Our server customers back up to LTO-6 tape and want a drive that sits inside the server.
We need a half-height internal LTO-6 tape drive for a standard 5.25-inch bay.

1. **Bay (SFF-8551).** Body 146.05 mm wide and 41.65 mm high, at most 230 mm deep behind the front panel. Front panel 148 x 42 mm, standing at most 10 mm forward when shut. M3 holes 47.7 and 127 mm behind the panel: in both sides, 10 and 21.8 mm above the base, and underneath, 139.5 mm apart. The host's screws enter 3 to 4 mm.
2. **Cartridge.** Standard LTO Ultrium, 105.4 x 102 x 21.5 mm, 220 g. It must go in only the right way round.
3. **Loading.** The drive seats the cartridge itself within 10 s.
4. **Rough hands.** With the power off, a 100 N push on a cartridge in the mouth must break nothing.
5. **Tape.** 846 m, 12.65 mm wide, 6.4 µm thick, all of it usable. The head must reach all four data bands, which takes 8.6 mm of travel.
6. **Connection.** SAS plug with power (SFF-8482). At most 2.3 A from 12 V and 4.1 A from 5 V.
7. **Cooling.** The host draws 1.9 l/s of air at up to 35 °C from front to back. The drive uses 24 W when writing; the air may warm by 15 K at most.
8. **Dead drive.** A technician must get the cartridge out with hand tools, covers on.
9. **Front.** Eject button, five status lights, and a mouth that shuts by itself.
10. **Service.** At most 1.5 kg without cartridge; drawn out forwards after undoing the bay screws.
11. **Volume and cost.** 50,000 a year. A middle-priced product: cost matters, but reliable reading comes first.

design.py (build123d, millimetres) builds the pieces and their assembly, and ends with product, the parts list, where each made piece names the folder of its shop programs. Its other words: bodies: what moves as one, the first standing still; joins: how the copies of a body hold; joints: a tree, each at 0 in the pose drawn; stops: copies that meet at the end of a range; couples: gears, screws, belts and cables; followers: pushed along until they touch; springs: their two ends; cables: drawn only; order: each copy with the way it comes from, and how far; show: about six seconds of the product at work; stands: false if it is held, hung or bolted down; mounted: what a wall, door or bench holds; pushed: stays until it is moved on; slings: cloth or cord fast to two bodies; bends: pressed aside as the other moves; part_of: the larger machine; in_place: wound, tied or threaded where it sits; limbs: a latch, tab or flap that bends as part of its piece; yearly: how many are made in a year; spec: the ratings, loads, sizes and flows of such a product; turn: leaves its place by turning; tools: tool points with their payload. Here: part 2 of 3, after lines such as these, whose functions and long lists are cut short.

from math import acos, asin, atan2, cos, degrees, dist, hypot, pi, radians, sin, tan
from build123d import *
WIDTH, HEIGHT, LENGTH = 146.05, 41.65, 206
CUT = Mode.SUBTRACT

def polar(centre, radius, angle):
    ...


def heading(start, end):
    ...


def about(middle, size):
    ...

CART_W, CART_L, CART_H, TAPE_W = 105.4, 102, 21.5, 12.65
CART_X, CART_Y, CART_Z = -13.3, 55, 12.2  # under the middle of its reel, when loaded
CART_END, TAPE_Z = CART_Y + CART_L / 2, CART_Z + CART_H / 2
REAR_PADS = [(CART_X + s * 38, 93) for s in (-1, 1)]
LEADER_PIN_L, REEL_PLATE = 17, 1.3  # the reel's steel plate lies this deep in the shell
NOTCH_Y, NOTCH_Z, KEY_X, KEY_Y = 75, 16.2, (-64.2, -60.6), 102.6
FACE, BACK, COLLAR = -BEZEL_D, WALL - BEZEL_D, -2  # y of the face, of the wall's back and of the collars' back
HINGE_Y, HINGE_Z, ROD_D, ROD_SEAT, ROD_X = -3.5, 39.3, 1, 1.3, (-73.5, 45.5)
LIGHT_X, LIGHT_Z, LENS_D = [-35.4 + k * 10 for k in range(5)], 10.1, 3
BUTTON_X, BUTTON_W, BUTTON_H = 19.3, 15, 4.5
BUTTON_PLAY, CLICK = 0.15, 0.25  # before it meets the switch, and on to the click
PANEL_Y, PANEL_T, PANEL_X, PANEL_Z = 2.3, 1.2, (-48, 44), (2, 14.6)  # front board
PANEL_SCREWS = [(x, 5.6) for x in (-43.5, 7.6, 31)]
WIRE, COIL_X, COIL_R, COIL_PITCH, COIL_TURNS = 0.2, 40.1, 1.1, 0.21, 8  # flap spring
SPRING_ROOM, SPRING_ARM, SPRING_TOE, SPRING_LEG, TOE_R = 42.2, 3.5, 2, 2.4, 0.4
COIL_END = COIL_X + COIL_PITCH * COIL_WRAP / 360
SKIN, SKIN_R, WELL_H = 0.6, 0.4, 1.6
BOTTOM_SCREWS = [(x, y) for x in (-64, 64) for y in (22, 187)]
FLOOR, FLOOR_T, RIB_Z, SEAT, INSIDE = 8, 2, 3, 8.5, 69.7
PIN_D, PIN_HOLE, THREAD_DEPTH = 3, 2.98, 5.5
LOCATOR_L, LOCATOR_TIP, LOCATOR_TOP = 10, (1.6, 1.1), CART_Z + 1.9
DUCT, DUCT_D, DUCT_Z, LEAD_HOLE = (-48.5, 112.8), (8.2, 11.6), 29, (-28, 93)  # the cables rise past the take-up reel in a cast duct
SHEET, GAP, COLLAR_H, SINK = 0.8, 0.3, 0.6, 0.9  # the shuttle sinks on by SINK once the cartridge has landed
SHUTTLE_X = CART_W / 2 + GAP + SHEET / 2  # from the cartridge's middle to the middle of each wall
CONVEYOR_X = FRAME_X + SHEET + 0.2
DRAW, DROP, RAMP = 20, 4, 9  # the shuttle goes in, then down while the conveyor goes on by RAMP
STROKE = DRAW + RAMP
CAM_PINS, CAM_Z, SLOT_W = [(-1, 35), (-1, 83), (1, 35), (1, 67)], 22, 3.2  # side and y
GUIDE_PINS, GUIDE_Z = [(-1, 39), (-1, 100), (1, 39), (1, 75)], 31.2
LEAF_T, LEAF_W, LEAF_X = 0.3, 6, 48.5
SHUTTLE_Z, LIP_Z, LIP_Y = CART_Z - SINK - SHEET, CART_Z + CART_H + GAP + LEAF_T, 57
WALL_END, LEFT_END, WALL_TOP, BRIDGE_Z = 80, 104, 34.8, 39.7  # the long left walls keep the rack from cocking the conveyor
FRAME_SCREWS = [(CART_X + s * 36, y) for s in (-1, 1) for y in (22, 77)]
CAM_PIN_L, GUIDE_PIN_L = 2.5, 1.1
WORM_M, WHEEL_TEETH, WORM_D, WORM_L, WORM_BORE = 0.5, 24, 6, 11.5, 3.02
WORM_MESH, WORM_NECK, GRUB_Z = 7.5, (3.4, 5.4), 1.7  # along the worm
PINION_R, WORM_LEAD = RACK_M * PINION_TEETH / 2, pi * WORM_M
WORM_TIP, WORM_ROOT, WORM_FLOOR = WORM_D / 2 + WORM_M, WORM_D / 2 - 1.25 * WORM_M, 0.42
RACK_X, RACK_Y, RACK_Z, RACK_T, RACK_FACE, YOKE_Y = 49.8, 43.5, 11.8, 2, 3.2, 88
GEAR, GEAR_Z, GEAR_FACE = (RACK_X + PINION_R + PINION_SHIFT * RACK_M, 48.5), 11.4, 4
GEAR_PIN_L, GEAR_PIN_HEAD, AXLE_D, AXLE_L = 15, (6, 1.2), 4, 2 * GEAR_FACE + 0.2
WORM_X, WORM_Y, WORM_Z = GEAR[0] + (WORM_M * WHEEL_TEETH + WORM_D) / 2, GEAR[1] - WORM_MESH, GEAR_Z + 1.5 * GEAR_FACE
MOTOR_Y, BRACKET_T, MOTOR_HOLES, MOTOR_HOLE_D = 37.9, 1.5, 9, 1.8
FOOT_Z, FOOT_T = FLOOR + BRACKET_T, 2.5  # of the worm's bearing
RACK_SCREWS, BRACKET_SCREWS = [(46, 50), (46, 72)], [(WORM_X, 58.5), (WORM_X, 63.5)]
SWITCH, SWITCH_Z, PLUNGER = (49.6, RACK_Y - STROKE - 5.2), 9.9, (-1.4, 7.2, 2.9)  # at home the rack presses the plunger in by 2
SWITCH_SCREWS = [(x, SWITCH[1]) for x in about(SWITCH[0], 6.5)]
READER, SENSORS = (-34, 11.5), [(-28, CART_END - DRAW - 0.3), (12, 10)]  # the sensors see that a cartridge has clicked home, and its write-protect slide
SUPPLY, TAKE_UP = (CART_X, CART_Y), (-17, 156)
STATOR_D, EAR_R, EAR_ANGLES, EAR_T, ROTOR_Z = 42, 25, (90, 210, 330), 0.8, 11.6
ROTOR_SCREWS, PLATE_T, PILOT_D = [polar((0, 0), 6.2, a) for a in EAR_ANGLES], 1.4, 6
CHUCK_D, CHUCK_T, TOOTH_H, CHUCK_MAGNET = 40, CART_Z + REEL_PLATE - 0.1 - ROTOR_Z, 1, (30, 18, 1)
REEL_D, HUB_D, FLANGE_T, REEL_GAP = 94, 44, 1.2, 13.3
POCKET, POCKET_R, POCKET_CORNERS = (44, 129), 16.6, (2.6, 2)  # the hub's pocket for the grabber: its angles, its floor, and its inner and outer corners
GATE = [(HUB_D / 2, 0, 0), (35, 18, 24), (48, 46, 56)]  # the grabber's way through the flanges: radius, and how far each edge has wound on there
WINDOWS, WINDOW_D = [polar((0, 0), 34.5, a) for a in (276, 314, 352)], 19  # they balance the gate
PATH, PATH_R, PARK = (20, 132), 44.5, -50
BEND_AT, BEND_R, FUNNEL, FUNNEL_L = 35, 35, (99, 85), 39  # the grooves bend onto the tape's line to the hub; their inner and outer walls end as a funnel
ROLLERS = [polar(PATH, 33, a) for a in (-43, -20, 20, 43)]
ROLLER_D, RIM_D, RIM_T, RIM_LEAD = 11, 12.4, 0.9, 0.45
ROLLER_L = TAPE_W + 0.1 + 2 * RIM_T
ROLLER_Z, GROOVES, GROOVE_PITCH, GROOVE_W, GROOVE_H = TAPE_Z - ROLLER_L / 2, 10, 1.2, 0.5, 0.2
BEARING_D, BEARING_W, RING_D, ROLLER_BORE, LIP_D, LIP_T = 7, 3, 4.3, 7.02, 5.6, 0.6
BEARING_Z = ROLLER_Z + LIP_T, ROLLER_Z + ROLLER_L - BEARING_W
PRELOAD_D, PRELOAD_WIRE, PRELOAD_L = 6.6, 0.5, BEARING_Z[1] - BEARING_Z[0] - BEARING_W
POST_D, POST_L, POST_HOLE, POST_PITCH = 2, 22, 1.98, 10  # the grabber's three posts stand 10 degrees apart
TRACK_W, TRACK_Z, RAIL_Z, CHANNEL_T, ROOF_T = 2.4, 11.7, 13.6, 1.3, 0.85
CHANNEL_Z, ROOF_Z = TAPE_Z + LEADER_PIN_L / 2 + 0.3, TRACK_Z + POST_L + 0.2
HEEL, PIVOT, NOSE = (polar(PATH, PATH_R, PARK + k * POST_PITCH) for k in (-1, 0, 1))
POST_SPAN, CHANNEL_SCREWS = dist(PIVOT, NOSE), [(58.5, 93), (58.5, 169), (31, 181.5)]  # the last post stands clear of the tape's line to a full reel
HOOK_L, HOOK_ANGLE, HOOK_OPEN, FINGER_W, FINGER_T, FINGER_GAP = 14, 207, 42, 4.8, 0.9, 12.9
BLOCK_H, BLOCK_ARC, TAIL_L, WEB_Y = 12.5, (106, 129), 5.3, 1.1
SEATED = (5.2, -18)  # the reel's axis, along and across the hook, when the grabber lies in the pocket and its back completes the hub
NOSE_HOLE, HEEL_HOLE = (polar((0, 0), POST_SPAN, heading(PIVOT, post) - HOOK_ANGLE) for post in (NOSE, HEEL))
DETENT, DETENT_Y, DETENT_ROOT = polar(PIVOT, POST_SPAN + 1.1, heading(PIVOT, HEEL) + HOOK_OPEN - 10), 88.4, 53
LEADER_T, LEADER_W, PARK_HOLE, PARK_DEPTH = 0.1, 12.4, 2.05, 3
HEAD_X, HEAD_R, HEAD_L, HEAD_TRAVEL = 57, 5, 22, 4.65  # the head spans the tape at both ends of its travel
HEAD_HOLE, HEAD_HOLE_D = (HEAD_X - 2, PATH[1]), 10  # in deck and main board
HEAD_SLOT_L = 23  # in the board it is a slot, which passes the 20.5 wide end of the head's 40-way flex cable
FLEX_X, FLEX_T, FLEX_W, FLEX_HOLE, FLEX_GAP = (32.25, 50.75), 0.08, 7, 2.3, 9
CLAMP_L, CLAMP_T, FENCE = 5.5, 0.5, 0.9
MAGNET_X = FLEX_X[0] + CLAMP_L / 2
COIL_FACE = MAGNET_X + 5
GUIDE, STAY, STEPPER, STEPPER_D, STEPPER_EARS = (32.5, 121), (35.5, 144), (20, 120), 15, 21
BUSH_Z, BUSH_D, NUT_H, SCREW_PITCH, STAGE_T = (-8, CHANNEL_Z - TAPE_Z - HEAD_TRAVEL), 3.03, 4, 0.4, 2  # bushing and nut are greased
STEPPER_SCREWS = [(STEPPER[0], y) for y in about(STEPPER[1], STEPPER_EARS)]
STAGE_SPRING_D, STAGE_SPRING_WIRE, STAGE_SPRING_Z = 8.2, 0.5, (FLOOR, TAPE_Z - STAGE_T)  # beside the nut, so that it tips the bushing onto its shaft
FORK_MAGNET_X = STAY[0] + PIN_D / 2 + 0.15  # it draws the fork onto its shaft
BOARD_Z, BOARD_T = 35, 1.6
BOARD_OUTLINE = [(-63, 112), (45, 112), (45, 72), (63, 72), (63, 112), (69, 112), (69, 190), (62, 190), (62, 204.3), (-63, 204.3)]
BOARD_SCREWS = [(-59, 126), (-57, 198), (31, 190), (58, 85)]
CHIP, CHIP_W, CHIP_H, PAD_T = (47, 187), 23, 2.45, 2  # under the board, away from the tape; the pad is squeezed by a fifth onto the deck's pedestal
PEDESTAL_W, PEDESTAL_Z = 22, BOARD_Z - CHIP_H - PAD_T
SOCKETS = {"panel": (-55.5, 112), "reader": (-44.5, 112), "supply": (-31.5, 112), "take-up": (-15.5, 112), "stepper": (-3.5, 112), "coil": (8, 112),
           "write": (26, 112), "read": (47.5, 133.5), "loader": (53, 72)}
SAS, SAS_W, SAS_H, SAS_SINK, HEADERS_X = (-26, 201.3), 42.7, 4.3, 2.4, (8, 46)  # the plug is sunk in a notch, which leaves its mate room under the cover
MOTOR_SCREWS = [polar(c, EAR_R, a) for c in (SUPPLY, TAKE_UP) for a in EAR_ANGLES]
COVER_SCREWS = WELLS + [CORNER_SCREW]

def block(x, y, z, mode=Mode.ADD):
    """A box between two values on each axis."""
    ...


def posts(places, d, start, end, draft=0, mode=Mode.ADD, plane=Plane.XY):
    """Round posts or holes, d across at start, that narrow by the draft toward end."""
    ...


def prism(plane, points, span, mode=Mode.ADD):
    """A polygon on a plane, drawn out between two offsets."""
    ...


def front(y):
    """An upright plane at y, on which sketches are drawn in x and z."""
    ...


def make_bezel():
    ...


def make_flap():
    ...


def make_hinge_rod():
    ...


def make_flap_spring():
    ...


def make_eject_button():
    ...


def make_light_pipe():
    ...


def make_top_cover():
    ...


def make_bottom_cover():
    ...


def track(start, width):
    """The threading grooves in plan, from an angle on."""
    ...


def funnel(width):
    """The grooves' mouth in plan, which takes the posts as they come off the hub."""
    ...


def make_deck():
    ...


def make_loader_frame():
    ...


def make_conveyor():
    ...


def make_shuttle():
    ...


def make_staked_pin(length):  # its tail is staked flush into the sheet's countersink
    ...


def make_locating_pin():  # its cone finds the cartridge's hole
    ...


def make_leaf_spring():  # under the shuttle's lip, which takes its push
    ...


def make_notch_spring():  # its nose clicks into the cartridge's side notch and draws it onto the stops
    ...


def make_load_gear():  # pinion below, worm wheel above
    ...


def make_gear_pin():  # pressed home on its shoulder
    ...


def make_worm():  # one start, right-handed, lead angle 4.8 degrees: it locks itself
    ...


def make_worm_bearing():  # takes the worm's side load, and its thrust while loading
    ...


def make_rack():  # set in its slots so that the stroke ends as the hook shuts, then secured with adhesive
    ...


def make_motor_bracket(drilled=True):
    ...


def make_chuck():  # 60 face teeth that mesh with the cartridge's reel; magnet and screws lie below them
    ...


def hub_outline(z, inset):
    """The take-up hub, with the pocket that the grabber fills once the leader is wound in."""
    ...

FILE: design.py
def flange_outline(z):
    """A flange of the take-up reel. Posts, fingers and leader pin pass through its gate as the reel turns."""
    with BuildSketch(Plane.XY.offset(z)) as flange:
        Circle(REEL_D / 2)
        with BuildLine():
            first, second = (ThreePointArc(*[polar((0, 0), r, POCKET[k] + wound[k]) for r, *wound in GATE]) for k in (0, 1))
            Polyline(first @ 0, (0, 0), second @ 0)
            Polyline(first @ 1, first @ 1 + second @ 1, second @ 1)
        make_face(mode=CUT)
        fillet([min(flange.vertices(), key=lambda v: v.distance_to(edge @ 1)) for edge in (first, second)], 2)
        Circle(POCKET_R - 0.3)
        with Locations(*WINDOWS):
            Circle(WINDOW_D / 2, mode=CUT)
    return flange.sketch

def make_reel_hub(stock=0):  # moulded with stock and draft on the winding face, which is then milled true
    low = TAPE_Z - REEL_GAP / 2 - ROTOR_Z
    with BuildPart() as hub:
        extrude(flange_outline(low), -FLANGE_T)
        posts([(0, 0)], 2 * POCKET_R - 0.6, low - FLANGE_T, 0, 1)
        extrude(hub_outline(low, -stock), REEL_GAP, taper=2 * stock)
        extrude(hub_outline(low + REEL_GAP, 1.5), -REEL_GAP, taper=1, mode=CUT)
        posts([(0, 0)], 2 * POCKET_R - 3.8, low, PLATE_T, 1, CUT)
        posts([(0, 0)], PILOT_D + 0.05, 0, PLATE_T, mode=CUT)
        posts(ROTOR_SCREWS, 2.2, 0, PLATE_T, mode=CUT)
    return hub.part


def make_reel_flange():  # its spigot locates it in the hub for welding
    with BuildPart() as flange:
        extrude(flange_outline(0), FLANGE_T)
        extrude(hub_outline(0, 1.55), -1.2)
        extrude(hub_outline(FLANGE_T, 2.75), -3, mode=CUT)
    return flange.part


def make_guide_roller():  # its lip sets its height on the lower bearing; a spring between the outer rings takes out their play
    rim = [(LIP_D / 2, 0), (RIM_D / 2, 0), (RIM_D / 2, RIM_T - RIM_LEAD), (RIM_D / 2 - RIM_LEAD, RIM_T), (ROLLER_D / 2, RIM_T)]
    with BuildPart() as roller:
        with BuildSketch(Plane.XZ):
            Polygon(*rim, *[(r, ROLLER_L - z) for r, z in reversed(rim)], align=None)
            with Locations((ROLLER_D / 2, ROLLER_L / 2)):
                with GridLocations(0, GROOVE_PITCH, 1, GROOVES):
                    Rectangle(2 * GROOVE_H, GROOVE_W, mode=CUT)  # they bleed the air from under the tape
        revolve(axis=Axis.Z)
        posts([(0, 0)], ROLLER_BORE, LIP_T, ROLLER_L, mode=CUT)
    return roller.part


def upper_groove(width):
    """The heel post swings out along its side branch, which locks the grabber at park."""
    with BuildSketch(Plane.XY.offset(CHANNEL_Z)) as plan:
        add([track(PARK - POST_PITCH, width), funnel(width)])
        SlotArc(Edge.make_circle(POST_SPAN, Plane(PIVOT), heading(PIVOT, HEEL), heading(PIVOT, HEEL) + HOOK_OPEN), width)
    return plan.sketch


def make_threading_channel():  # it also covers the rollers and stops the stage
    root = DETENT_ROOT, DETENT_ROOT + 2
    with BuildPart() as channel:
        with BuildSketch(Plane.XY.offset(CHANNEL_Z)):
            SlotArc(Edge.make_circle(PATH_R - 5.5, Plane(PATH), PARK + 8, 60), 19)
            for end, start in [*zip(CHANNEL_SCREWS, [PATH] * 3), (GUIDE, ROLLERS[1])]:
                with Locations(polar(end, 7, heading(end, start))):
                    SlotCenterToCenter(14, 6.4, rotation=heading(end, start))
            Polygon((DETENT[0], DETENT[1] + 1), (CHANNEL_SCREWS[0][0], DETENT[1] + 1), NOSE, HEEL, align=None)
        extrude(amount=CHANNEL_T)
        extrude(upper_groove(TRACK_W + 2.4), ROOF_Z + ROOF_T - CHANNEL_Z)
        extrude(upper_groove(TRACK_W), ROOF_Z - CHANNEL_Z, mode=CUT)
        # A spring finger clicks behind the heel post and keeps the hook open
        block((DETENT[0] - 1.5, DETENT_ROOT), (0, DETENT[1] + 1), (0, HEIGHT), CUT)
        with BuildSketch(Plane.XY.offset(CHANNEL_Z)):
            with Locations((DETENT[0] - 0.6, DETENT_Y - 0.5)):
                Rectangle(root[1] - DETENT[0] + 0.6, 1, align=Align.MIN)
            with Locations((root[0], DETENT_Y)):
                Rectangle(root[1] - root[0], 5, align=Align.MIN)
            with Locations((DETENT[0], DETENT[1] - 0.5)):
                SlotCenterToCenter(1, 1.2, rotation=90)
        extrude(amount=ROOF_Z - CHANNEL_Z)
        posts([TAKE_UP], HUB_D + 1, 0, HEIGHT, mode=CUT)
        posts([TAKE_UP], HUB_D + 6, ROOF_Z - 2.3, ROOF_Z + 0.3, 45, CUT)  # lead-in to the roof
        block((0, HEAD_X + 1.5), about(PATH[1], FLEX_W + 3), (0, HEIGHT), CUT)
        block((0, CART_X + CART_W / 2 + 0.7), (0, CART_END + 0.5), (0, HEIGHT), CUT)
        posts(ROLLERS + [GUIDE], PIN_D + 0.2, 0, HEIGHT, mode=CUT)
        posts(CHANNEL_SCREWS, 2.4, 0, HEIGHT, mode=CUT)
    return channel.part

def make_grabber_block(hole=POST_HOLE):
    with BuildPart() as grabber:
        with BuildSketch():
            SlotArc(Edge.make_circle((HUB_D / 2 + POCKET_R) / 2, Plane(SEATED), *BLOCK_ARC), HUB_D / 2 - POCKET_R)
            with Locations((TAIL_L / 2, 0)):  # the shut hook lies on this tail, so that the tape's pull is taken by the outer two posts
                Rectangle(TAIL_L, 2 * WEB_Y)
        extrude(amount=BLOCK_H / 2, both=True, taper=0.5)
        posts([(0, 0), NOSE_HOLE], hole, -BLOCK_H, BLOCK_H, mode=CUT)
    return grabber.part


def make_grabber_hook(hole=POST_HOLE):  # two fingers take the necks of the cartridge's leader pin
    low, step = -FINGER_GAP / 2 - FINGER_T, TAIL_L + 0.4
    with BuildPart() as hook:
        with BuildSketch(Plane.XY.offset(low), Plane.XY.offset(FINGER_GAP / 2)):
            with Locations((HOOK_L / 2, 0)):
                SlotCenterToCenter(HOOK_L, FINGER_W)
            with Locations((HOOK_L - 0.7, 0)):  # a funnel leads the pin in, and the tape's pull draws it behind the barb
                Polygon((0.85, 0), (-0.85, 0), (-0.85, -1.3), (-1.7, -2.7), (1.7, -2.7), (0.85, -1.3), align=None, mode=CUT)
            with Locations((HOOK_L - 0.35, 0)):
                SlotCenterToCenter(0.7, 1.7, mode=CUT)
        extrude(amount=FINGER_T)
        with BuildSketch(Plane.XY.offset(low)):  # web
            Polygon((3.5, WEB_Y), (step, WEB_Y), (step, -3), (10, -3), (12, 5), (2, 5), align=None)
            with Locations(SEATED):
                Circle(HUB_D / 2, mode=Mode.INTERSECT)
        extrude(amount=-2 * low)
        posts([SEATED], 2 * POCKET_R, low, -low, mode=CUT)
        posts([(0, 0)], POST_D + 0.1, low, -low, mode=CUT)
        posts([HEEL_HOLE], hole, low, -low, mode=CUT)
    return hook.part


def make_drive_leader():  # from the grabber's back over head and rollers into the hub's pocket
    back, (inner, outer), skin = polar(PIVOT, hypot(*SEATED), HOOK_ANGLE + heading((0, 0), SEATED)), POCKET_CORNERS, LEADER_T / 2
    nose, corner = (HUB_D / 2 - POCKET_R) / 2, HUB_D / 2 - outer
    guides = [(back, HUB_D / 2), (polar(back, POCKET_R + nose, HOOK_ANGLE + BLOCK_ARC[1]), nose), ((HEAD_X - HEAD_R, PATH[1]), HEAD_R),
              (ROLLERS[2], ROLLER_D / 2), (ROLLERS[3], ROLLER_D / 2), (polar(TAKE_UP, corner, POCKET[0] - degrees(asin(outer / corner))), outer)]
    sides = [HOOK_ANGLE + a for a in BLOCK_ARC]
    sides += [heading(a, b) - degrees(acos((ra - rb) / dist(a, b))) for (a, ra), (b, rb) in zip(guides[1:], guides[2:])] + [POCKET[0] + 90]
    with BuildPart() as leader:
        with BuildSketch():
            with BuildLine():
                wraps = [CenterArc(centre, r + skin, on, (off - on) % 360) for (centre, r), on, off in zip(guides, sides, sides[1:])]
                for first, second in zip(wraps[1:], wraps[2:]):
                    Line(first @ 1, second @ 0)
                wall = PolarLine(wraps[-1] @ 1, 0.85, POCKET[0] + 180)
                JernArc(wall @ 1, wall % 1, inner - skin, -80)  # its end is glued into the pocket's corner, which sets its length
            trace(line_width=LEADER_T)
        extrude(amount=LEADER_W / 2, both=True)
    return leader.part


def clamp_post(x, y, hole):
    """A post for both flexures, with fences that keep them and their clamp plates square."""
    with BuildSketch() as section:
        with Locations((x, y)):
            Rectangle(CLAMP_L, FLEX_W + 2 * FENCE)
    extrude(section.sketch, FLEX_GAP / 2 + CLAMP_T, both=True, taper=0.5)
    for s in (-1, 1):
        block(about(x, CLAMP_L), about(y, FLEX_W + 0.05), (s * FLEX_GAP / 2, s * FLEX_GAP), CUT)
    posts([(x, y)], hole, -FLEX_GAP, FLEX_GAP, mode=CUT)


def make_coarse_stage(bore=BUSH_D, tapped=2):  # a reamed bushing, a tapped nut and a post for the flexures
    x, y, prong = FLEX_X[0], PATH[1], FORK_MAGNET_X + 4
    with BuildPart() as stage:
        with BuildSketch():
            Polygon(polar(STEPPER, 2, 90), polar(STEPPER, 2, 270), polar(GUIDE, 2.5, 270), (x + 2, GUIDE[1]), (x + 2, y + 5), (prong, y + 8),
                    (prong, STAY[1] + 2.5), (STAY[0] - 3.2, STAY[1] + 2.5), (x - 2, y + 4), (x - 4, y - 4), align=None)
            with Locations(GUIDE):
                Circle(STAGE_SPRING_D / 2 + 0.4)
            with Locations((STAY[0], STAY[1] + 2)):
                SlotCenterToCenter(4.6, PIN_D + 0.15, rotation=90, mode=CUT)  # fork on the anti-rotation shaft
        extrude(amount=-STAGE_T)
        block((FORK_MAGNET_X, prong), about(STAY[1], 4), (0, 1))  # cradle of the fork's magnet
        posts([(STAY[1], 1)], PARK_HOLE, FORK_MAGNET_X, FORK_MAGNET_X + 3, mode=CUT, plane=Plane.YZ)
        clamp_post(x, y, tapped)
        for z in BUSH_Z:
            posts([GUIDE], 6.4, 0, z, 1)
        posts([STEPPER], 5.4, *about(0, NUT_H))
        posts([GUIDE], bore, *BUSH_Z, mode=CUT)
        posts([STEPPER], tapped, -NUT_H, NUT_H, mode=CUT)
    return stage.part


def make_head_carriage(tapped=2):
    seat = FLEX_X[1] + CLAMP_L / 2
    with BuildPart() as carriage:
        block((COIL_FACE, FLEX_X[1]), about(0, 2), about(0, 6))
        block((COIL_FACE, COIL_FACE + 1.5), about(0, FLEX_W), about(0, 6))
        clamp_post(FLEX_X[1], 0, tapped)
        block((seat - 1, seat + 0.8), about(0, FLEX_W + 2 * FENCE), about(0, FLEX_GAP))  # the head lies on a flat seat between fences, and is trued in a fixture as its glue sets
        block((seat, HEAD_X), about(0, FLEX_W + 0.05), about(0, HEAD_L), CUT)
    return carriage.part


def make_clamp_plate():
    with BuildPart() as plate:
        with BuildSketch():
            RectangleRounded(CLAMP_L - 0.2, FLEX_W, 0.5)
            Circle(FLEX_HOLE / 2, mode=CUT)
        extrude(amount=CLAMP_T)
    return plate.part


def make_flexure():
    with BuildPart() as flexure:
        with BuildSketch():
            with Locations((sum(FLEX_X) / 2, 0)):
                RectangleRounded(FLEX_X[1] - FLEX_X[0] + CLAMP_L, FLEX_W, 0.5)
            with Locations(*[(x, 0) for x in FLEX_X]):
                Circle(FLEX_HOLE / 2, mode=CUT)
        extrude(amount=FLEX_T / 2, both=True)
    return flexure.part


def make_tube(outer, bore, length):
    with BuildPart() as tube:
        posts([(0, 0)], outer, 0, length)
        posts([(0, 0)], bore, 0, length, mode=CUT)
    return tube.part


def make_main_board():
    with BuildPart() as board:
        with BuildSketch() as outline:
            Polygon(*BOARD_OUTLINE, align=None)
            with Locations(SAS):
                Rectangle(SAS_W + 1, 10, mode=CUT)
            fillet(outline.vertices(), 1)
            with Locations(*BOARD_SCREWS):
                Circle(1.1, mode=CUT)
            with Locations(HEAD_HOLE):
                SlotOverall(HEAD_SLOT_L, HEAD_HOLE_D, rotation=90, mode=CUT)
        extrude(amount=BOARD_T)
    return board.part


def make_front_board():
    with BuildPart() as board:
        block(PANEL_X, PANEL_Z, (0, PANEL_T))
        posts(PANEL_SCREWS, 2.4, 0, PANEL_T, mode=CUT)
    return board.part


# Bought parts, drawn to their outlines
def make_screw(d, length):
    head, high = {1.6: (3.2, 1.3), 2: (4, 1.6), 2.2: (4.2, 1.8)}[d]
    with BuildPart() as screw:
        posts([(0, 0)], head, 0, high)
        fillet(screw.edges().sort_by(Axis.Z)[-1], high / 2)
        with BuildSketch(Plane.XY.offset(high)):
            Rectangle(d, d / 4)
            Rectangle(d / 4, d)
        extrude(amount=-high / 2, mode=CUT)
        posts([(0, 0)], d, 0, -length)
    return screw.part


def make_flat_screw():
    with BuildPart() as screw:
        posts([(0, 0)], 4.5, 0, -1.24, 45)
        posts([(0, 0)], 2, 0, -5)
        with BuildSketch():
            RegularPolygon(0.75, 6)
        extrude(amount=-0.8, mode=CUT)
    return screw.part


def make_set_screw():
    with BuildPart() as screw:
        posts([(0, 0)], 2, -2.5, 0)
        with BuildSketch():
            RegularPolygon(0.5, 6)
        extrude(amount=-1, mode=CUT)
    return screw.part


def make_dowel(d, length):
    with BuildPart() as dowel:
        posts([(0, 0)], d, 0, length)
        chamfer(dowel.edges().filter_by(GeomType.CIRCLE), d / 10)
    return dowel.part


def make_slab(x, y, z):
    with BuildPart() as slab:
        block(x, y, z)
    return slab.part


def make_reel_stator():
    ears = [polar((0, 0), EAR_R, a) for a in EAR_ANGLES]
    with BuildPart() as stator:
        posts([(0, 0)], STATOR_D, 1.5, SEAT + EAR_T)
        with BuildSketch(Plane.XY.offset(SEAT)):
            with PolarLocations(EAR_R - 3, 3, EAR_ANGLES[0]):
                SlotCenterToCenter(6, 5.6)
        extrude(amount=EAR_T)
        posts(ears, 2.2, SEAT, SEAT + EAR_T, mode=CUT)
        posts([(0, 0)], 38.2, 7, ROTOR_Z, mode=CUT)
        posts([(0, 0)], 4.06, 0, ROTOR_Z, mode=CUT)
    return stator.part


def make_reel_rotor():
    with BuildPart() as rotor:
        posts([(0, 0)], 38, 7.05, ROTOR_Z)
        posts([(0, 0)], 4, 1.5, ROTOR_Z)
        posts([(0, 0)], PILOT_D, ROTOR_Z, CART_Z + REEL_PLATE + 1.4)  # its tip passes through the reel's plate and lifts the cartridge's brake
        posts(ROTOR_SCREWS, 2, ROTOR_Z - 3.8, ROTOR_Z, mode=CUT)
    return rotor.part


def make_load_motor():
    with BuildPart() as motor:
        block(about(0, 12), about(0, 10), (-9, 0))
        with BuildSketch():
            Circle(6)
            Rectangle(12, 10, mode=Mode.INTERSECT)
        extrude(amount=-24)
        block(about(0, 12), about(0, 10), (-27, -26))  # encoder
        posts([(0, 0)], 7.6, -24, -32)
        posts([(0, 0)], 4, 0, 0.8)
        posts([(0, 0)], 3.06, -4.5, 0.8, mode=CUT)
        posts([(x, 0) for x in about(0, MOTOR_HOLES)], 1.6, -2, 0, mode=CUT)
    return motor.part


def make_load_shaft():
    with BuildPart() as shaft:
        posts([(0, 0)], 3, -4.5, 10)
        block((1, 2), (-2, 2), (1, 10), CUT)
    return shaft.part


def make_stepper():
    with BuildPart() as stepper:
        posts([(0, 0)], STEPPER_D, 1, 11)
        with BuildSketch(Plane.XY.offset(SEAT)):
            SlotCenterToCenter(STEPPER_EARS, 5.4, rotation=90)
            with GridLocations(0, STEPPER_EARS, 1, 2):
                Circle(1.1, mode=CUT)
        extrude(amount=EAR_T)
        posts([(0, 0)], 2.06, 3, 11, mode=CUT)
    return stepper.part


def make_head():
    with BuildPart() as head:
        posts([(HEAD_X - HEAD_R, 0)], 2 * HEAD_R, *about(0, HEAD_L))
        block((FLEX_X[1] + CLAMP_L / 2, HEAD_X), about(0, FLEX_W), about(0, HEAD_L), Mode.INTERSECT)
    return head.part


def make_voice_coil():
    with BuildPart() as coil:
        with BuildSketch(Plane.YZ.offset(COIL_FACE)):
            RectangleRounded(FLEX_W, 7, 2)
            RectangleRounded(3, 2, 0.5, mode=CUT)
        extrude(amount=-1.6)
    return coil.part


def make_home_switch():
    with BuildPart() as case:
        block(about(0, 12.8), (-2.5, 4), (0, 5.8))
        for x in (-5.08, 0, 5.08):
            block(about(x, 0.5), (-5, -2.5), about(PLUNGER[2], 1.2))
        posts([(x - SWITCH[0], 0) for x, _ in SWITCH_SCREWS], 2.1, 0, 5.8, mode=CUT)
        posts([PLUNGER[::2]], 2.1, -4, -0.6, mode=CUT, plane=Plane.XZ)
    return case.part


def make_eject_switch():
    with BuildPart() as body:
        block(about(0, 6), about(0, 6), (0, 3.5))
        for y in about(0, 4.5):
            block(about(0, 9), about(y, 0.7), (0, 0.3))
        posts([(0, 0)], 3.7, 2.45, 3.5, mode=CUT)
    return body.part


def make_sas_plug():  # SFF-8482 device plug: one tongue for both ports and power, keyed by the hump between them
    with BuildPart() as plug:
        block(about(0, SAS_W), about(0, 9), (0, SAS_H))
        block(about(0, SAS_W + 7), (-3.3, 0.3), (SAS_SINK, SAS_SINK + 0.6))  # hold-downs and contact tails
        block(about(0, 33), (-10, 0), (SAS_SINK, SAS_SINK + 0.3))
        block(about(0, SAS_W - 3.4), (-1, 4.5), (0.5, SAS_H), CUT)
        block(about(0, 33.4), (-1, 4), about(2.4, 1.23))
        block((2.7, 7.9), (-1, 4), (2.4, 4))
    return plug.part


def make_cartridge():
    side = CART_W / 2
    with BuildPart() as cartridge:
        with BuildSketch():
            RectangleRounded(CART_W, CART_L, 3)
        extrude(amount=CART_H)
        chamfer(cartridge.edges().filter_by(Plane.XY), 0.6)
        posts([(0, 0)], 44, 0, REEL_PLATE + TOOTH_H, mode=CUT)
        posts([(0, 0)], CHUCK_MAGNET[0], REEL_PLATE, REEL_PLATE + TOOTH_H)
        posts([(0, 0)], PILOT_D + 2, 0, 3.2, mode=CUT)
        for s in (-1, 1):  # the notch springs press on the far edges of these notches
            block((s * (side - 2), s * side), about(NOTCH_Y - CART_Y - 0.5, 4), (0, 8), CUT)
        block((-side, KEY_X[1] + 0.8 - CART_X), (KEY_Y - 0.4 - CART_Y, CART_L), (0, 4.5), CUT)
        posts([(x - CART_X, y - CART_Y) for x, y in REAR_PADS], PIN_D + 0.4, 0, 3.5, mode=CUT)
        sill = [(side, 0.7), (side - 2, 1.4), (side - 8, 1.4)]  # ramps lead the leader pin in
        prism(Plane.XZ, sill + [(x, CART_H - z) for x, z in reversed(sill)], (1.4 - CART_L / 2, -26.5), CUT)
        block((side - 2.4, side), (WALL_END - CART_Y, CART_L), about(CART_H / 2, 10), CUT)
    return cartridge.part


if __name__ == "__main__":
    screw, short_screw, flexure = make_screw(2, 5), make_screw(2, 4), make_flexure()
    flat_screw, clamp_plate, notch_spring = make_flat_screw(), make_clamp_plate(), make_notch_spring()
    stator, rotor, roller, leaf = make_reel_stator(), make_reel_rotor(), make_guide_roller(), make_leaf_spring()
    cam_pin, guide_pin = make_staked_pin(CAM_PIN_L), make_staked_pin(GUIDE_PIN_L)
    inner_ring, outer_ring = make_tube(RING_D, PIN_D, BEARING_W), make_tube(BEARING_D, RING_D + 0.1, BEARING_W)
    preload = make_tube(PRELOAD_D, PRELOAD_D - 2 * PRELOAD_WIRE, PRELOAD_L)
    shaft, post, locator = make_dowel(PIN_D, 30), make_dowel(POST_D, POST_L), make_locating_pin()
    bearings = [Pos(*c, z) for c in ROLLERS for z in BEARING_Z]
    on_motor = Plane((WORM_X, MOTOR_Y, WORM_Z), (0, 0, 1), (0, 1, 0)).location
    on_panel, on_head = front(PANEL_Y).location, Pos(0, PATH[1], TAPE_Z)
    on_grabber = Pos(*PIVOT, TAPE_Z) * Rot(Z=HOOK_ANGLE)
    clamps = [on_head * Rot(X=a) * Pos(x, 0, FLEX_GAP / 2 + FLEX_T) for x in FLEX_X for a in (0, 180)]
    board_top = BOARD_Z + BOARD_T
    assembly = Compound(children=[
        Location() * make_deck(),  # Deck-1
        Location() * make_top_cover(),  # Top cover-1
        Location() * make_bottom_cover(),  # Bottom cover-1
        *[Pos(*c, HEIGHT - WELL_H) * screw for c in COVER_SCREWS],  # Cover screw
        *[Pos(*c, WELL_H) * Rot(X=180) * screw for c in BOTTOM_SCREWS],  # Bottom screw
        Location() * make_bezel(),  # Bezel-1
        Location() * make_flap(),  # Flap-1
        Pos(0, HINGE_Y, HINGE_Z) * make_hinge_rod(),  # Hinge rod-1
        Pos(0, HINGE_Y, HINGE_Z) * make_flap_spring(),  # Flap spring-1
        Pos(BUTTON_X, 0, LIGHT_Z) * make_eject_button(),  # Eject button-1
        Pos(Z=LIGHT_Z) * make_light_pipe(),  # Light pipe-1
        front(PANEL_Y + PANEL_T).location * make_front_board(),  # Front board-1
        on_panel * Pos(BUTTON_X, LIGHT_Z) * make_eject_switch(),  # Eject switch-1
        on_panel * Pos(BUTTON_X, LIGHT_Z, 2.7) * make_dowel(3.5, 1.6),  # Eject switch button-1
        *[on_panel * Pos(*c, -PANEL_T) * Rot(X=180) * make_screw(2.2, 6.5) for c in PANEL_SCREWS],  # Front board screw
        Location() * make_loader_frame(),  # Loader frame-1
        *[Pos(*c, FLOOR - FLOOR_T) * Rot(X=180) * short_screw for c in FRAME_SCREWS],  # Frame screw
        Location() * make_conveyor(),  # Conveyor-1
        *[Pos(CART_X + s * (CONVEYOR_X - SHEET / 2), y, GUIDE_Z) * Rot(Y=-s * 90) * guide_pin for s, y in GUIDE_PINS],  # Guide pin
        Location() * make_shuttle(),  # Shuttle-1
        *[Pos(CART_X + s * (SHUTTLE_X + SHEET / 2), y, CAM_Z) * Rot(Y=s * 90) * cam_pin for s, y in CAM_PINS],  # Cam pin
        *[Pos(CART_X + s * LEAF_X, LIP_Y, LIP_Z) * leaf for s in (-1, 1)],  # Leaf spring
        *[Pos(CART_X, NOTCH_Y, NOTCH_Z) * Rot(Y=a) * Pos(X=SHUTTLE_X + SHEET / 2) * notch_spring for a in (180, 0)],  # Notch spring
        Location() * make_rack(),  # Rack-1
        *[Pos(*c, RACK_Z + RACK_T) * short_screw for c in RACK_SCREWS],  # Rack screw
        Pos(*GEAR, GEAR_Z) * make_load_gear(),  # Load gear-1
        Pos(*GEAR, GEAR_Z + AXLE_L) * make_gear_pin(),  # Gear pin-1
        Pos(WORM_X, WORM_Y, WORM_Z) * Rot(X=-90) * make_worm(),  # Worm-1
        Pos(WORM_X, WORM_Y + GRUB_Z, WORM_Z + WORM_TIP) * make_set_screw(),  # Set screw-1
        on_motor * make_load_motor(),  # Load motor-1
        on_motor * make_load_shaft(),  # Load motor shaft-1
        *[on_motor * Pos(x, 0, BRACKET_T) * make_screw(1.6, 3) for x in about(0, MOTOR_HOLES)],  # Load motor screw
        Location() * make_motor_bracket(),  # Motor bracket-1

        Location() * make_worm_bearing(),  # Worm bearing-1
        *[Pos(*c, FOOT_Z + FOOT_T) * make_screw(2, 8) for c in BRACKET_SCREWS],  # Bracket screw
        Pos(*SWITCH, SWITCH_Z) * make_home_switch(),  # Home switch-1
        Pos(*SWITCH, SWITCH_Z) * Pos(*PLUNGER) * Rot(X=90) * make_dowel(2, 3.5),  # Home switch plunger-1
        *[Pos(*c, SWITCH_Z + 5.8) * make_screw(2, 10) for c in SWITCH_SCREWS],  # Switch screw
        Pos(*READER, FLOOR) * make_slab(about(0, 22), about(0, 10), (0, 2.5)),  # Memory reader-1
        *[Pos(*c, FLOOR) * make_slab(about(0, 8), about(0, 5), (0, 3.5)) for c in SENSORS],  # Cartridge sensor
        *[Pos(*c, LOCATOR_TOP - LOCATOR_L) * locator for c in REAR_PADS],  # Locating pin
        *[Pos(*c) * stator for c in (SUPPLY, TAKE_UP)],  # Reel motor
        *[Pos(*c) * rotor for c in (SUPPLY, TAKE_UP)],  # Reel motor rotor
        *[Pos(*c, SEAT + EAR_T) * screw for c in MOTOR_SCREWS + STEPPER_SCREWS],  # Motor screw
        Pos(*SUPPLY, ROTOR_Z) * make_chuck(),  # Chuck-1
        Pos(*SUPPLY, ROTOR_Z + CHUCK_T - CHUCK_MAGNET[2]) * make_tube(*CHUCK_MAGNET),  # Chuck magnet-1
        *[Pos(*SUPPLY) * Pos(*p, ROTOR_Z + CHUCK_T - 0.1) * flat_screw for p in ROTOR_SCREWS],  # Chuck screw
        Pos(*TAKE_UP, ROTOR_Z) * make_reel_hub(),  # Reel hub-1
        Pos(*TAKE_UP, TAPE_Z + REEL_GAP / 2) * make_reel_flange(),  # Reel flange-1
        *[Pos(*TAKE_UP) * Pos(*p, ROTOR_Z + PLATE_T) * short_screw for p in ROTOR_SCREWS],  # Rotor screw
        *[Pos(*c, RIB_Z) * shaft for c in ROLLERS + [GUIDE, STAY]],  # Shaft
        *[Pos(*c, ROLLER_Z) * roller for c in ROLLERS],  # Guide roller
        *[place * inner_ring for place in bearings],  # Bearing inner ring
        *[place * outer_ring for place in bearings],  # Bearing outer ring
        *[Pos(*c, BEARING_Z[0] + BEARING_W) * preload for c in ROLLERS],  # Preload spring
        Location() * make_threading_channel(),  # Threading channel-1
        *[Pos(*c, CHANNEL_Z + CHANNEL_T) * screw for c in CHANNEL_SCREWS],  # Channel screw
        on_grabber * make_grabber_block(),  # Grabber block-1
        on_grabber * make_grabber_hook(),  # Grabber hook-1
        *[Pos(*c, TRACK_Z) * post for c in (PIVOT, NOSE, HEEL)],  # Grabber post
        Pos(*NOSE, TRACK_Z - PARK_DEPTH) * make_dowel(2, PARK_DEPTH),  # Park magnet-1
        Pos(Z=TAPE_Z) * make_drive_leader(),  # Drive leader-1
        Pos(*STEPPER) * make_stepper(),  # Stepper-1
        Pos(*STEPPER, 3) * make_dowel(2, 27),  # Stepper lead screw-1
        Pos(*GUIDE, STAGE_SPRING_Z[0]) * make_tube(STAGE_SPRING_D, STAGE_SPRING_D - 2 * STAGE_SPRING_WIRE, STAGE_SPRING_Z[1] - STAGE_SPRING_Z[0]),  # Stage spring-1
        Pos(Z=TAPE_Z) * make_coarse_stage(),  # Coarse stage-1
        Pos(FORK_MAGNET_X, STAY[1], TAPE_Z + 1) * Rot(Y=90) * make_dowel(2, 3),  # Fork magnet-1
        on_head * make_slab((MAGNET_X, MAGNET_X + 3), about(0, FLEX_W), about(0, 8)),  # Coil magnet-1
        on_head * make_head_carriage(),  # Head carriage-1
        on_head * make_voice_coil(),  # Voice coil-1
        on_head * make_head(),  # Head-1
        *[on_head * Pos(Z=z) * flexure for z in about(0, FLEX_GAP + FLEX_T)],  # Flexure
        *[place * clamp_plate for place in clamps],  # Clamp plate
        *[place * Pos(Z=CLAMP_T) * short_screw for place in clamps],  # Flexure screw
        Pos(Z=BOARD_Z) * make_main_board(),  # Main board-1
        *[Pos(*c, board_top) * screw for c in BOARD_SCREWS],  # Board screw
        Pos(*CHIP, BOARD_Z - CHIP_H) * make_slab(about(0, CHIP_W), about(0, CHIP_W), (0, CHIP_H)),  # Controller chip-1
        Pos(*CHIP, PEDESTAL_Z) * make_slab(about(0, 20), about(0, 20), (0, PAD_T)),  # Thermal pad-1
        Pos(*SAS, board_top - SAS_SINK) * make_sas_plug(),  # SAS plug-1
        Pos(CART_X, CART_Y, CART_Z) * make_cartridge(),  # Cartridge-1
    ])


def made(folder, material, finish, **words):
    return {"folder": folder, "material": material, "finish": finish, **words}


def bought(name, material, finish, grams, **words):
    return {"bought": name, "material": material, "finish": finish, "grams": grams, **words}


def thread(male, d, pitch, start, end):
    return {"male": male, "d": d, "pitch": pitch, "from": start, "to": end}


def copies(name, last, first=1):
    return [f"{name}-{k}" for k in range(first, last + 1)]


def put(names, way=(0, 0, 1), travel=45):
    return {"put": [names] if isinstance(names, str) else names, "from": way, "travel": travel}


def hinge(name, at, axis=(0, 0, 1), on="frame", **words):
    return {"name": name, "type": "hinge", "on": on, "moves": name, "at": at, "axis": axis, **words}


def slide(name, at, axis, span, on="frame", **words):
    return {"name": name, "type": "slide", "on": on, "moves": name, "at": at, "axis": axis, "range": span, **words}


def cable(socket, body, *points, d=1.2, finish="#b8742a plastic", aside=0, facing=-90):
    """A cable with all the leads of a part, by way of points, into its socket on the main board."""
    mouth = polar(SOCKETS[socket], aside, facing + 90)
    points = [*points, (*polar(mouth, 2.5, facing), BOARD_Z + 3), (*polar(mouth, -0.5, facing), BOARD_Z + BOARD_T + 0.6)]
    ways = [Vector(b) - Vector(a) for a, b in zip(points[:1] + points, points[1:] + points[-1:])]
    return {"d": d, "finish": finish, "through": [["frame" if k else body, p, tuple(way.normalized())] for k, (p, way) in enumerate(zip(points, ways))]}


def riser(angle):
    """From under the deck's ribs up one side of its duct, and round the main board's edge."""
    x, y = polar(DUCT, 1.9, angle)
    return (x, y, 2.4), (x, y, 8), (x, y, DUCT_Z), (x, y - 3.5, 33), (x, y - 5.5, 36.5)


def bearing(k):
    return [f"Bearing inner ring-{k}", f"Bearing outer ring-{k}"]


DOWN, FORE, AFT, LEFT, RIGHT = (0, 0, -1), (0, -1, 0), (0, 1, 0), (-1, 0, 0), (1, 0, 0)
CHARCOAL, M2 = "#3c3c3f plastic", {"bought": "ISO7045 M2x5"}
REEL_MOTOR = "flat brushless reel motor 42 x 10, 12 V 8 W, 4000 rpm, 0.035 N m, with Hall sensors and code wheel"
LOAD_MOTOR = "DC gear motor 12 x 10 with encoder, 12 V 1 W, 200 rpm, 0.015 N m"
STEP_MOTOR = "stepper motor 15 mm, 3.3 V 1 W, 20 steps, 2 mN m, lead screw M2"
MICROSWITCH = "long-stroke microswitch with sliding contact, 13 x 6.5 x 5.8, on after 0.8, stroke 3, 0.1 A 30 V, 1.5 N"
TACT = "SMD tact switch 6 x 6, 4.3 high, 1.6 N"
SHUTTLE_SPRINGS = copies("Leaf spring", 2) + copies("Notch spring", 2)
LOAD_TURNS = degrees(STROKE / PINION_R) * WHEEL_TEETH
STEP_TURNS = HEAD_TRAVEL / SCREW_PITCH * 360
FLAP_OPEN, THREADED, RAMP_L = 96, BEND_AT - PARK - POST_PITCH, hypot(RAMP, DROP)
THREAD_TURNS = THREADED * PATH_R / (HUB_D / 2)

product = {
    "name": "Half-height internal LTO-6 tape drive",
    "yearly": 50000,
    "part_of": "server",
    "stands": False,
    "mounted": ["Deck-1"],
    "pieces": {
        "Deck": made("deck", "aluminium A380", "aluminium"),
        "Top cover": made("top_cover", "steel DC01", "zinc steel"),
        "Bottom cover": made("bottom_cover", "steel DC01", "zinc steel"),
        "Bezel": made("bezel", "PC-ABS V0", CHARCOAL),
        "Flap": made("flap", "PC-ABS V0", CHARCOAL),
        "Hinge rod": made("hinge_rod", "steel C45", "blackened steel"),
        "Flap spring": made("flap_spring", "stainless spring steel 301", "stainless steel", flexible=True),
        "Eject button": made("eject_button", "PC-ABS V0", "#c4c8cb plastic"),
        "Light pipe": made("light_pipe", "PC", "clear"),
        "Front board": made("front_board", "FR4", "black plastic"),
        "Main board": made("main_board", "FR4", "green plastic"),
        "Loader frame": made("loader_frame", "galvanised steel DX51D", "zinc steel"),
        "Conveyor": made("conveyor", "galvanised steel DX51D", "zinc steel"),
        "Shuttle": made("shuttle", "stainless steel 304", "stainless steel"),
        "Guide pin": made("guide_pin", "stainless steel 304", "stainless steel", set=True),
        "Cam pin": made("cam_pin", "stainless steel 304", "stainless steel", set=True),
        "Leaf spring": made("leaf_spring", "stainless spring steel 301", "stainless steel", flexible=True),
        "Notch spring": made("notch_spring", "stainless spring steel 301", "stainless steel", flexible=True),
        "Rack": made("rack", "PBT-GF30", "black plastic"),
        "Load gear": made("load_gear", "PA6-GF30", "black plastic"),
        "Gear pin": made("gear_pin", "stainless steel 304", "stainless steel"),
        "Locating pin": made("locating_pin", "stainless steel 304", "stainless steel"),
        "Worm": made("worm", "free-cutting steel 11SMnPb30", "blackened steel", threads=[thread(False, 2, 0.4, (0, -WORM_TIP, GRUB_Z), (0, -WORM_BORE / 2, GRUB_Z))]),
        "Worm bearing": made("worm_bearing", "acetal (POM)", "white plastic"),
        "Motor bracket": made("motor_bracket", "galvanised steel DX51D", "zinc steel"),
        "Chuck": made("chuck", "PA6-GF30", "black plastic"),
        "Reel hub": made("reel_hub", "PC", "black plastic"),
        "Reel flange": made("reel_flange", "PC", "black plastic"),
        "Guide roller": made("guide_roller", "aluminium 6061-T6", "aluminium"),
        "Preload spring": made("preload_spring", "stainless steel 304", "stainless steel"),
        "Threading channel": made("threading_channel", "acetal (POM)", "black plastic"),
        "Grabber block": made("grabber_block", "PA6-GF30", "black plastic"),
        "Grabber hook": made("grabber_hook", "PA6-GF30", "black plastic"),
        "Coarse stage": made("coarse_stage", "PPS-GF40", "black plastic", threads=[thread(False, 2, SCREW_PITCH, (*STEPPER, -NUT_H / 2), (*STEPPER, NUT_H / 2))]),
        "Stage spring": made("stage_spring", "stainless steel 304", "stainless steel"),
        "Head carriage": made("head_carriage", "PPS-GF40", "black plastic"),
        "Flexure": made("flexure", "stainless spring steel 301", "stainless steel", flexible=True),
        "Clamp plate": made("clamp_plate", "stainless steel 304", "stainless steel"),
        # The screws on rotors, rack, worm and motors have a nylon locking patch
        **{f"{use} screw": M2 for use in ("Cover", "Bottom", "Motor", "Channel", "Board")},
        **{f"{use} screw": {"bought": "ISO7045 M2x4"} for use in ("Frame", "Rack", "Rotor", "Flexure")},
        "Bracket screw": {"bought": "ISO7045 M2x8"},
        "Chuck screw": {"bought": "ISO10642 M2x5"},
        "Set screw": {"bought": "ISO4026 M2x2.5"},
        "Switch screw": {"bought": "ISO7045 M2x10"},
        "Load motor screw": {"bought": "ISO7045 M1.6x3"},
        "Front board screw": {"bought": "TAPPING 2.2x6.5"},
        "Shaft": {"bought": "ISO2338 3x30"},
        "Grabber post": {"bought": "ISO2338 2x22"},
        **{f"{use} magnet": {"bought": "MAGNET 2x3"} for use in ("Park", "Fork")},
        "Bearing inner ring": {"bought": "BEARING 683"},
        "Bearing outer ring": {"bought": "BEARING 683"},
        "Reel motor": bought(REEL_MOTOR, "steel", "zinc steel", 50),
        "Reel motor rotor": bought(REEL_MOTOR, "steel", "zinc steel", 35, threads=[thread(False, 2, 0.4, (*p, ROTOR_Z), (*p, ROTOR_Z - 3.8)) for p in ROTOR_SCREWS]),
        "Load motor": bought(LOAD_MOTOR, "steel", "zinc steel", 10.5, threads=[thread(False, 1.6, 0.35, (x, 0, 0), (x, 0, -1.5)) for x in about(0, MOTOR_HOLES)]),
        "Load motor shaft": bought(LOAD_MOTOR, "steel", "steel", 0.8),
        "Stepper": bought(STEP_MOTOR, "steel", "zinc steel", 9),
        "Stepper lead screw": bought(STEP_MOTOR, "stainless steel", "stainless steel", 0.7, threads=[thread(True, 2, SCREW_PITCH, (0, 0, 9), (0, 0, 27))]),
        "Home switch": bought(MICROSWITCH, "pbt", "black plastic", 0.5),
        "Home switch plunger": bought(MICROSWITCH, "pbt", "red plastic", 0.01),
        "Eject switch": bought(TACT, "pa6", "black plastic", 0.25),
        "Eject switch button": bought(TACT, "pom", "grey plastic", 0.03),
        "Memory reader": bought("cartridge memory reader module 22 x 10, 13.56 MHz, 3.3 V 0.1 W", "FR4", "green plastic", 1),
        "Cartridge sensor": bought("reflective photo sensor module 8 x 5 x 3.5, range 6, 3.3 V 0.05 W", "PC", "black plastic", 0.2),
        "Drive leader": bought("polyester leader tape 12.4 x 0.1, off the reel, 125 long", "PET", "white plastic", 0.25, flexible=True),
        "Chuck magnet": bought("eight-pole ring magnet 30 x 18 x 1, neodymium, 8 N on the reel's plate", "neodymium", "nickel", 3.4),
        "Coil magnet": bought("two-pole block magnet 8 x 7 x 3, neodymium", "neodymium", "nickel", 1.3),
        "Voice coil": bought("flat voice coil 7 x 7 x 1.6, 12 ohm 0.3 W", "copper", "copper", 0.4),
        "Head": bought("thin-film LTO-6 tape head, 16 channels, with two 40-way flex cables", "ceramic", "dark grey plastic", 1.8),
        "Controller chip": bought("tape controller chip, BGA-484 23 x 23, 6 W", "epoxy", "black plastic", 3),
        "Thermal pad": bought("self-adhesive thermal gap pad 20 x 20 x 2.5, 3 W/mK", "acrylic elastomer", "grey rubber", 2),
        "SAS plug": bought("SAS device plug SFF-8482, 29 contacts, right angle, mid-mount", "LCP", "black plastic", 3),
        "Cartridge": bought("LTO-6 Ultrium data cartridge", "PC", "#1c1c1e plastic", 220, prop=True),
    },
    "bodies": {
        "frame": ["Deck-1"],
        "flap": ["Flap-1"],
        "button": ["Eject button-1"],
        "eject switch": ["Eject switch button-1"],
        "load motor": ["Load motor shaft-1", "Worm-1", "Set screw-1"],
        "load gear": ["Load gear-1"],
        "conveyor": ["Conveyor-1", "Rack-1", *copies("Rack screw", 2), *copies("Guide pin", 4)],
        "shuttle": ["Shuttle-1", *copies("Cam pin", 4), *SHUTTLE_SPRINGS],
        "cartridge": ["Cartridge-1"],
        "home switch": ["Home switch plunger-1"],
        "chuck": ["Reel motor rotor-1", "Chuck-1", "Chuck magnet-1", *copies("Chuck screw", 3)],
        "take-up reel": ["Reel motor rotor-2", "Reel hub-1", "Reel flange-1", *copies("Rotor screw", 3)],
        **{f"roller {k}": [f"Guide roller-{k}", f"Preload spring-{k}", *copies("Bearing outer ring", 2 * k, 2 * k - 1)] for k in range(1, 5)},
        "grabber": ["Grabber block-1", *copies("Grabber post", 2)],
        "hook": ["Grabber hook-1", "Grabber post-3"],
        "stepper": ["Stepper lead screw-1"],
        "stage": ["Coarse stage-1", "Coil magnet-1", "Fork magnet-1", *copies("Flexure", 2), *copies("Clamp plate", 2), *copies("Flexure screw", 2)],
        "head": ["Head carriage-1", "Head-1", "Voice coil-1", *copies("Clamp plate", 4, 3), *copies("Flexure screw", 4, 3)],
    },
    "joins": [
        ["Bezel-1", "Deck-1", "snap"], ["Hinge rod-1", "Bezel-1", "glue"], ["Eject switch-1", "Front board-1", "solder"],
        *[[pin, "Deck-1", "press"] for pin in [*copies("Shaft", 6), *copies("Locating pin", 2), "Gear pin-1"]],
        *[[pin, "Conveyor-1", "stake"] for pin in copies("Guide pin", 4)],
        *[[pin, "Shuttle-1", "stake"] for pin in copies("Cam pin", 4)],
        *[[spring, "Shuttle-1", "weld"] for spring in SHUTTLE_SPRINGS],
        *[[part, "Deck-1", "glue"] for part in ["Memory reader-1", "Park magnet-1", *copies("Cartridge sensor", 2)]],
        ["Rack-1", "Conveyor-1", "glue"], ["Fork magnet-1", "Coarse stage-1", "glue"],
        ["Drive leader-1", "Grabber block-1", "glue"], ["Drive leader-1", "Reel hub-1", "glue"], ["Chuck magnet-1", "Chuck-1", "glue"], ["Reel flange-1", "Reel hub-1", "weld"],
        *[[f"Bearing inner ring-{k}", f"Shaft-{(k + 1) // 2}", "press"] for k in range(1, 9)],
        *[[f"Bearing outer ring-{k}", f"Guide roller-{(k + 1) // 2}", "glue"] for k in range(1, 9)],
        *[[post, "Grabber block-1", "press"] for post in copies("Grabber post", 2)], ["Grabber post-3", "Grabber hook-1", "press"],
        ["Coil magnet-1", "Coarse stage-1", "glue"], ["Voice coil-1", "Head carriage-1", "glue"], ["Head-1", "Head carriage-1", "glue"],
        ["Controller chip-1", "Main board-1", "solder"], ["SAS plug-1", "Main board-1", "solder"], ["Thermal pad-1", "Controller chip-1", "glue"],
    ],
    "joints": [
        hinge("flap", (CART_X, HINGE_Y, HINGE_Z), LEFT, range=[0, FLAP_OPEN]),
        slide("button", (BUTTON_X, BACK, LIGHT_Z), AFT, [0, BUTTON_PLAY + CLICK]),
        slide("eject switch", (BUTTON_X, COLLAR, LIGHT_Z), AFT, [0, CLICK]),
        # A finger lifts the flap to put a cartridge in; on its way out the cartridge itself pushes it open
        hinge("load motor", (WORM_X, MOTOR_Y, WORM_Z), FORE, range=[0, LOAD_TURNS], after={"flap": FLAP_OPEN}),
        hinge("load gear", (*GEAR, GEAR_Z)),
        slide("conveyor", (CART_X, CART_Y, GUIDE_Z), FORE, [0, STROKE], after={"flap": FLAP_OPEN}),
        slide("shuttle", (CART_X, CART_Y, CAM_Z), (0, RAMP / RAMP_L, DROP / RAMP_L), [0, RAMP_L], "conveyor"),
        slide("cartridge", (CART_X, CART_Y, TAPE_Z), FORE, [0, CART_L], "shuttle", comes_out=True, after={"flap": FLAP_OPEN, "load motor": LOAD_TURNS}),
        slide("home switch", tuple(Vector(*SWITCH, SWITCH_Z) + PLUNGER), FORE, [0, 3]),
        hinge("chuck", (*SUPPLY, ROTOR_Z)),
        hinge("take-up reel", (*TAKE_UP, ROTOR_Z)),
        *[hinge(f"roller {k}", (*c, TAPE_Z)) for k, c in enumerate(ROLLERS, 1)],
        hinge("grabber", (*PATH, TAPE_Z), range=[0, THREADED], holds_by="load"),
        hinge("hook", (*PIVOT, TAPE_Z), on="grabber", range=[0, HOOK_OPEN + 1.5]),
        hinge("stepper", (*STEPPER, SEAT), DOWN, range=[-STEP_TURNS, STEP_TURNS]),
        slide("stage", (*GUIDE, TAPE_Z), (0, 0, 1), [-HEAD_TRAVEL, HEAD_TRAVEL]),
        hinge("head", (sum(FLEX_X) / 2, PATH[1], TAPE_Z - FLEX_GAP / 2), FORE, "stage", range=[-0.55, 0.55], flexes="Flexure-1", holds_by="load"),
    ],

    "limbs": [{"name": "detent", "of": "Threading channel-1", "at": (DETENT_ROOT, DETENT_Y, CHANNEL_Z), "axis": (0, 0, 1), "range": [0, 5],
               "box": [(DETENT[0] - 1, DETENT_Y - 1, CHANNEL_Z - 1), (DETENT_ROOT - 0.1, DETENT[1] + 0.8, ROOF_Z + 0.1)]}],
    "stops": [
        {"joint": "flap", "at": 0, "between": ["Flap-1", "Bezel-1"]},
        {"joint": "conveyor", "at": 0, "between": ["Guide pin-1", "Loader frame-1"]},
        {"joint": "conveyor", "at": STROKE, "between": ["Guide pin-1", "Loader frame-1"]},
        {"joint": "hook", "at": 0, "between": ["Grabber hook-1", "Grabber block-1"]},
        {"joint": "hook", "at": HOOK_OPEN + 1.5, "between": ["Grabber post-3", "Threading channel-1"]},
        {"joint": "stage", "at": -HEAD_TRAVEL, "between": ["Coarse stage-1", "Deck-1"]},
        {"joint": "stage", "at": HEAD_TRAVEL, "between": ["Coarse stage-1", "Threading channel-1"]},
    ],
    "couples": [
        {"follows": "load gear", "drive": "load motor", "ratio": 1 / WHEEL_TEETH, "between": ["Load gear-1", "Worm-1"]},
        {"follows": "conveyor", "drive": "load gear", "ratio": radians(PINION_R), "between": ["Rack-1", "Load gear-1"]},
        {"follows": "stage", "drive": "stepper", "ratio": SCREW_PITCH / 360, "between": ["Coarse stage-1", "Stepper lead screw-1"]},
    ],
    "followers": [
        {"joint": "shuttle", "between": ["Cam pin-2", "Loader frame-1"], "pushed": True},
        {"joint": "hook", "between": ["Grabber post-3", "Rack-1"], "pushed": True},
        {"joint": "detent", "between": ["detent", "Grabber post-3"], "toward": -1},
        {"joint": "home switch", "between": ["Home switch plunger-1", "Rack-1"], "toward": -1},
        {"joint": "eject switch", "between": ["Eject switch button-1", "Eject button-1"], "toward": -1},
    ],
    "slings": [["Drive leader-1", "grabber", "take-up reel"]],
    "bends": [[spring, "Cartridge-1"] for spring in SHUTTLE_SPRINGS],
    "springs": [
        {"copy": "Flap spring-1", "from": ["flap", (COIL_X - SPRING_TOE, HINGE_Y, HINGE_Z - SPRING_ARM)], "to": ["frame", (COIL_END, HINGE_Y + SPRING_LEG, HINGE_Z - COIL_R)]},
        {"copy": "Stage spring-1", "from": ["frame", (*GUIDE, STAGE_SPRING_Z[0])], "to": ["stage", (*GUIDE, STAGE_SPRING_Z[1])]},
    ],
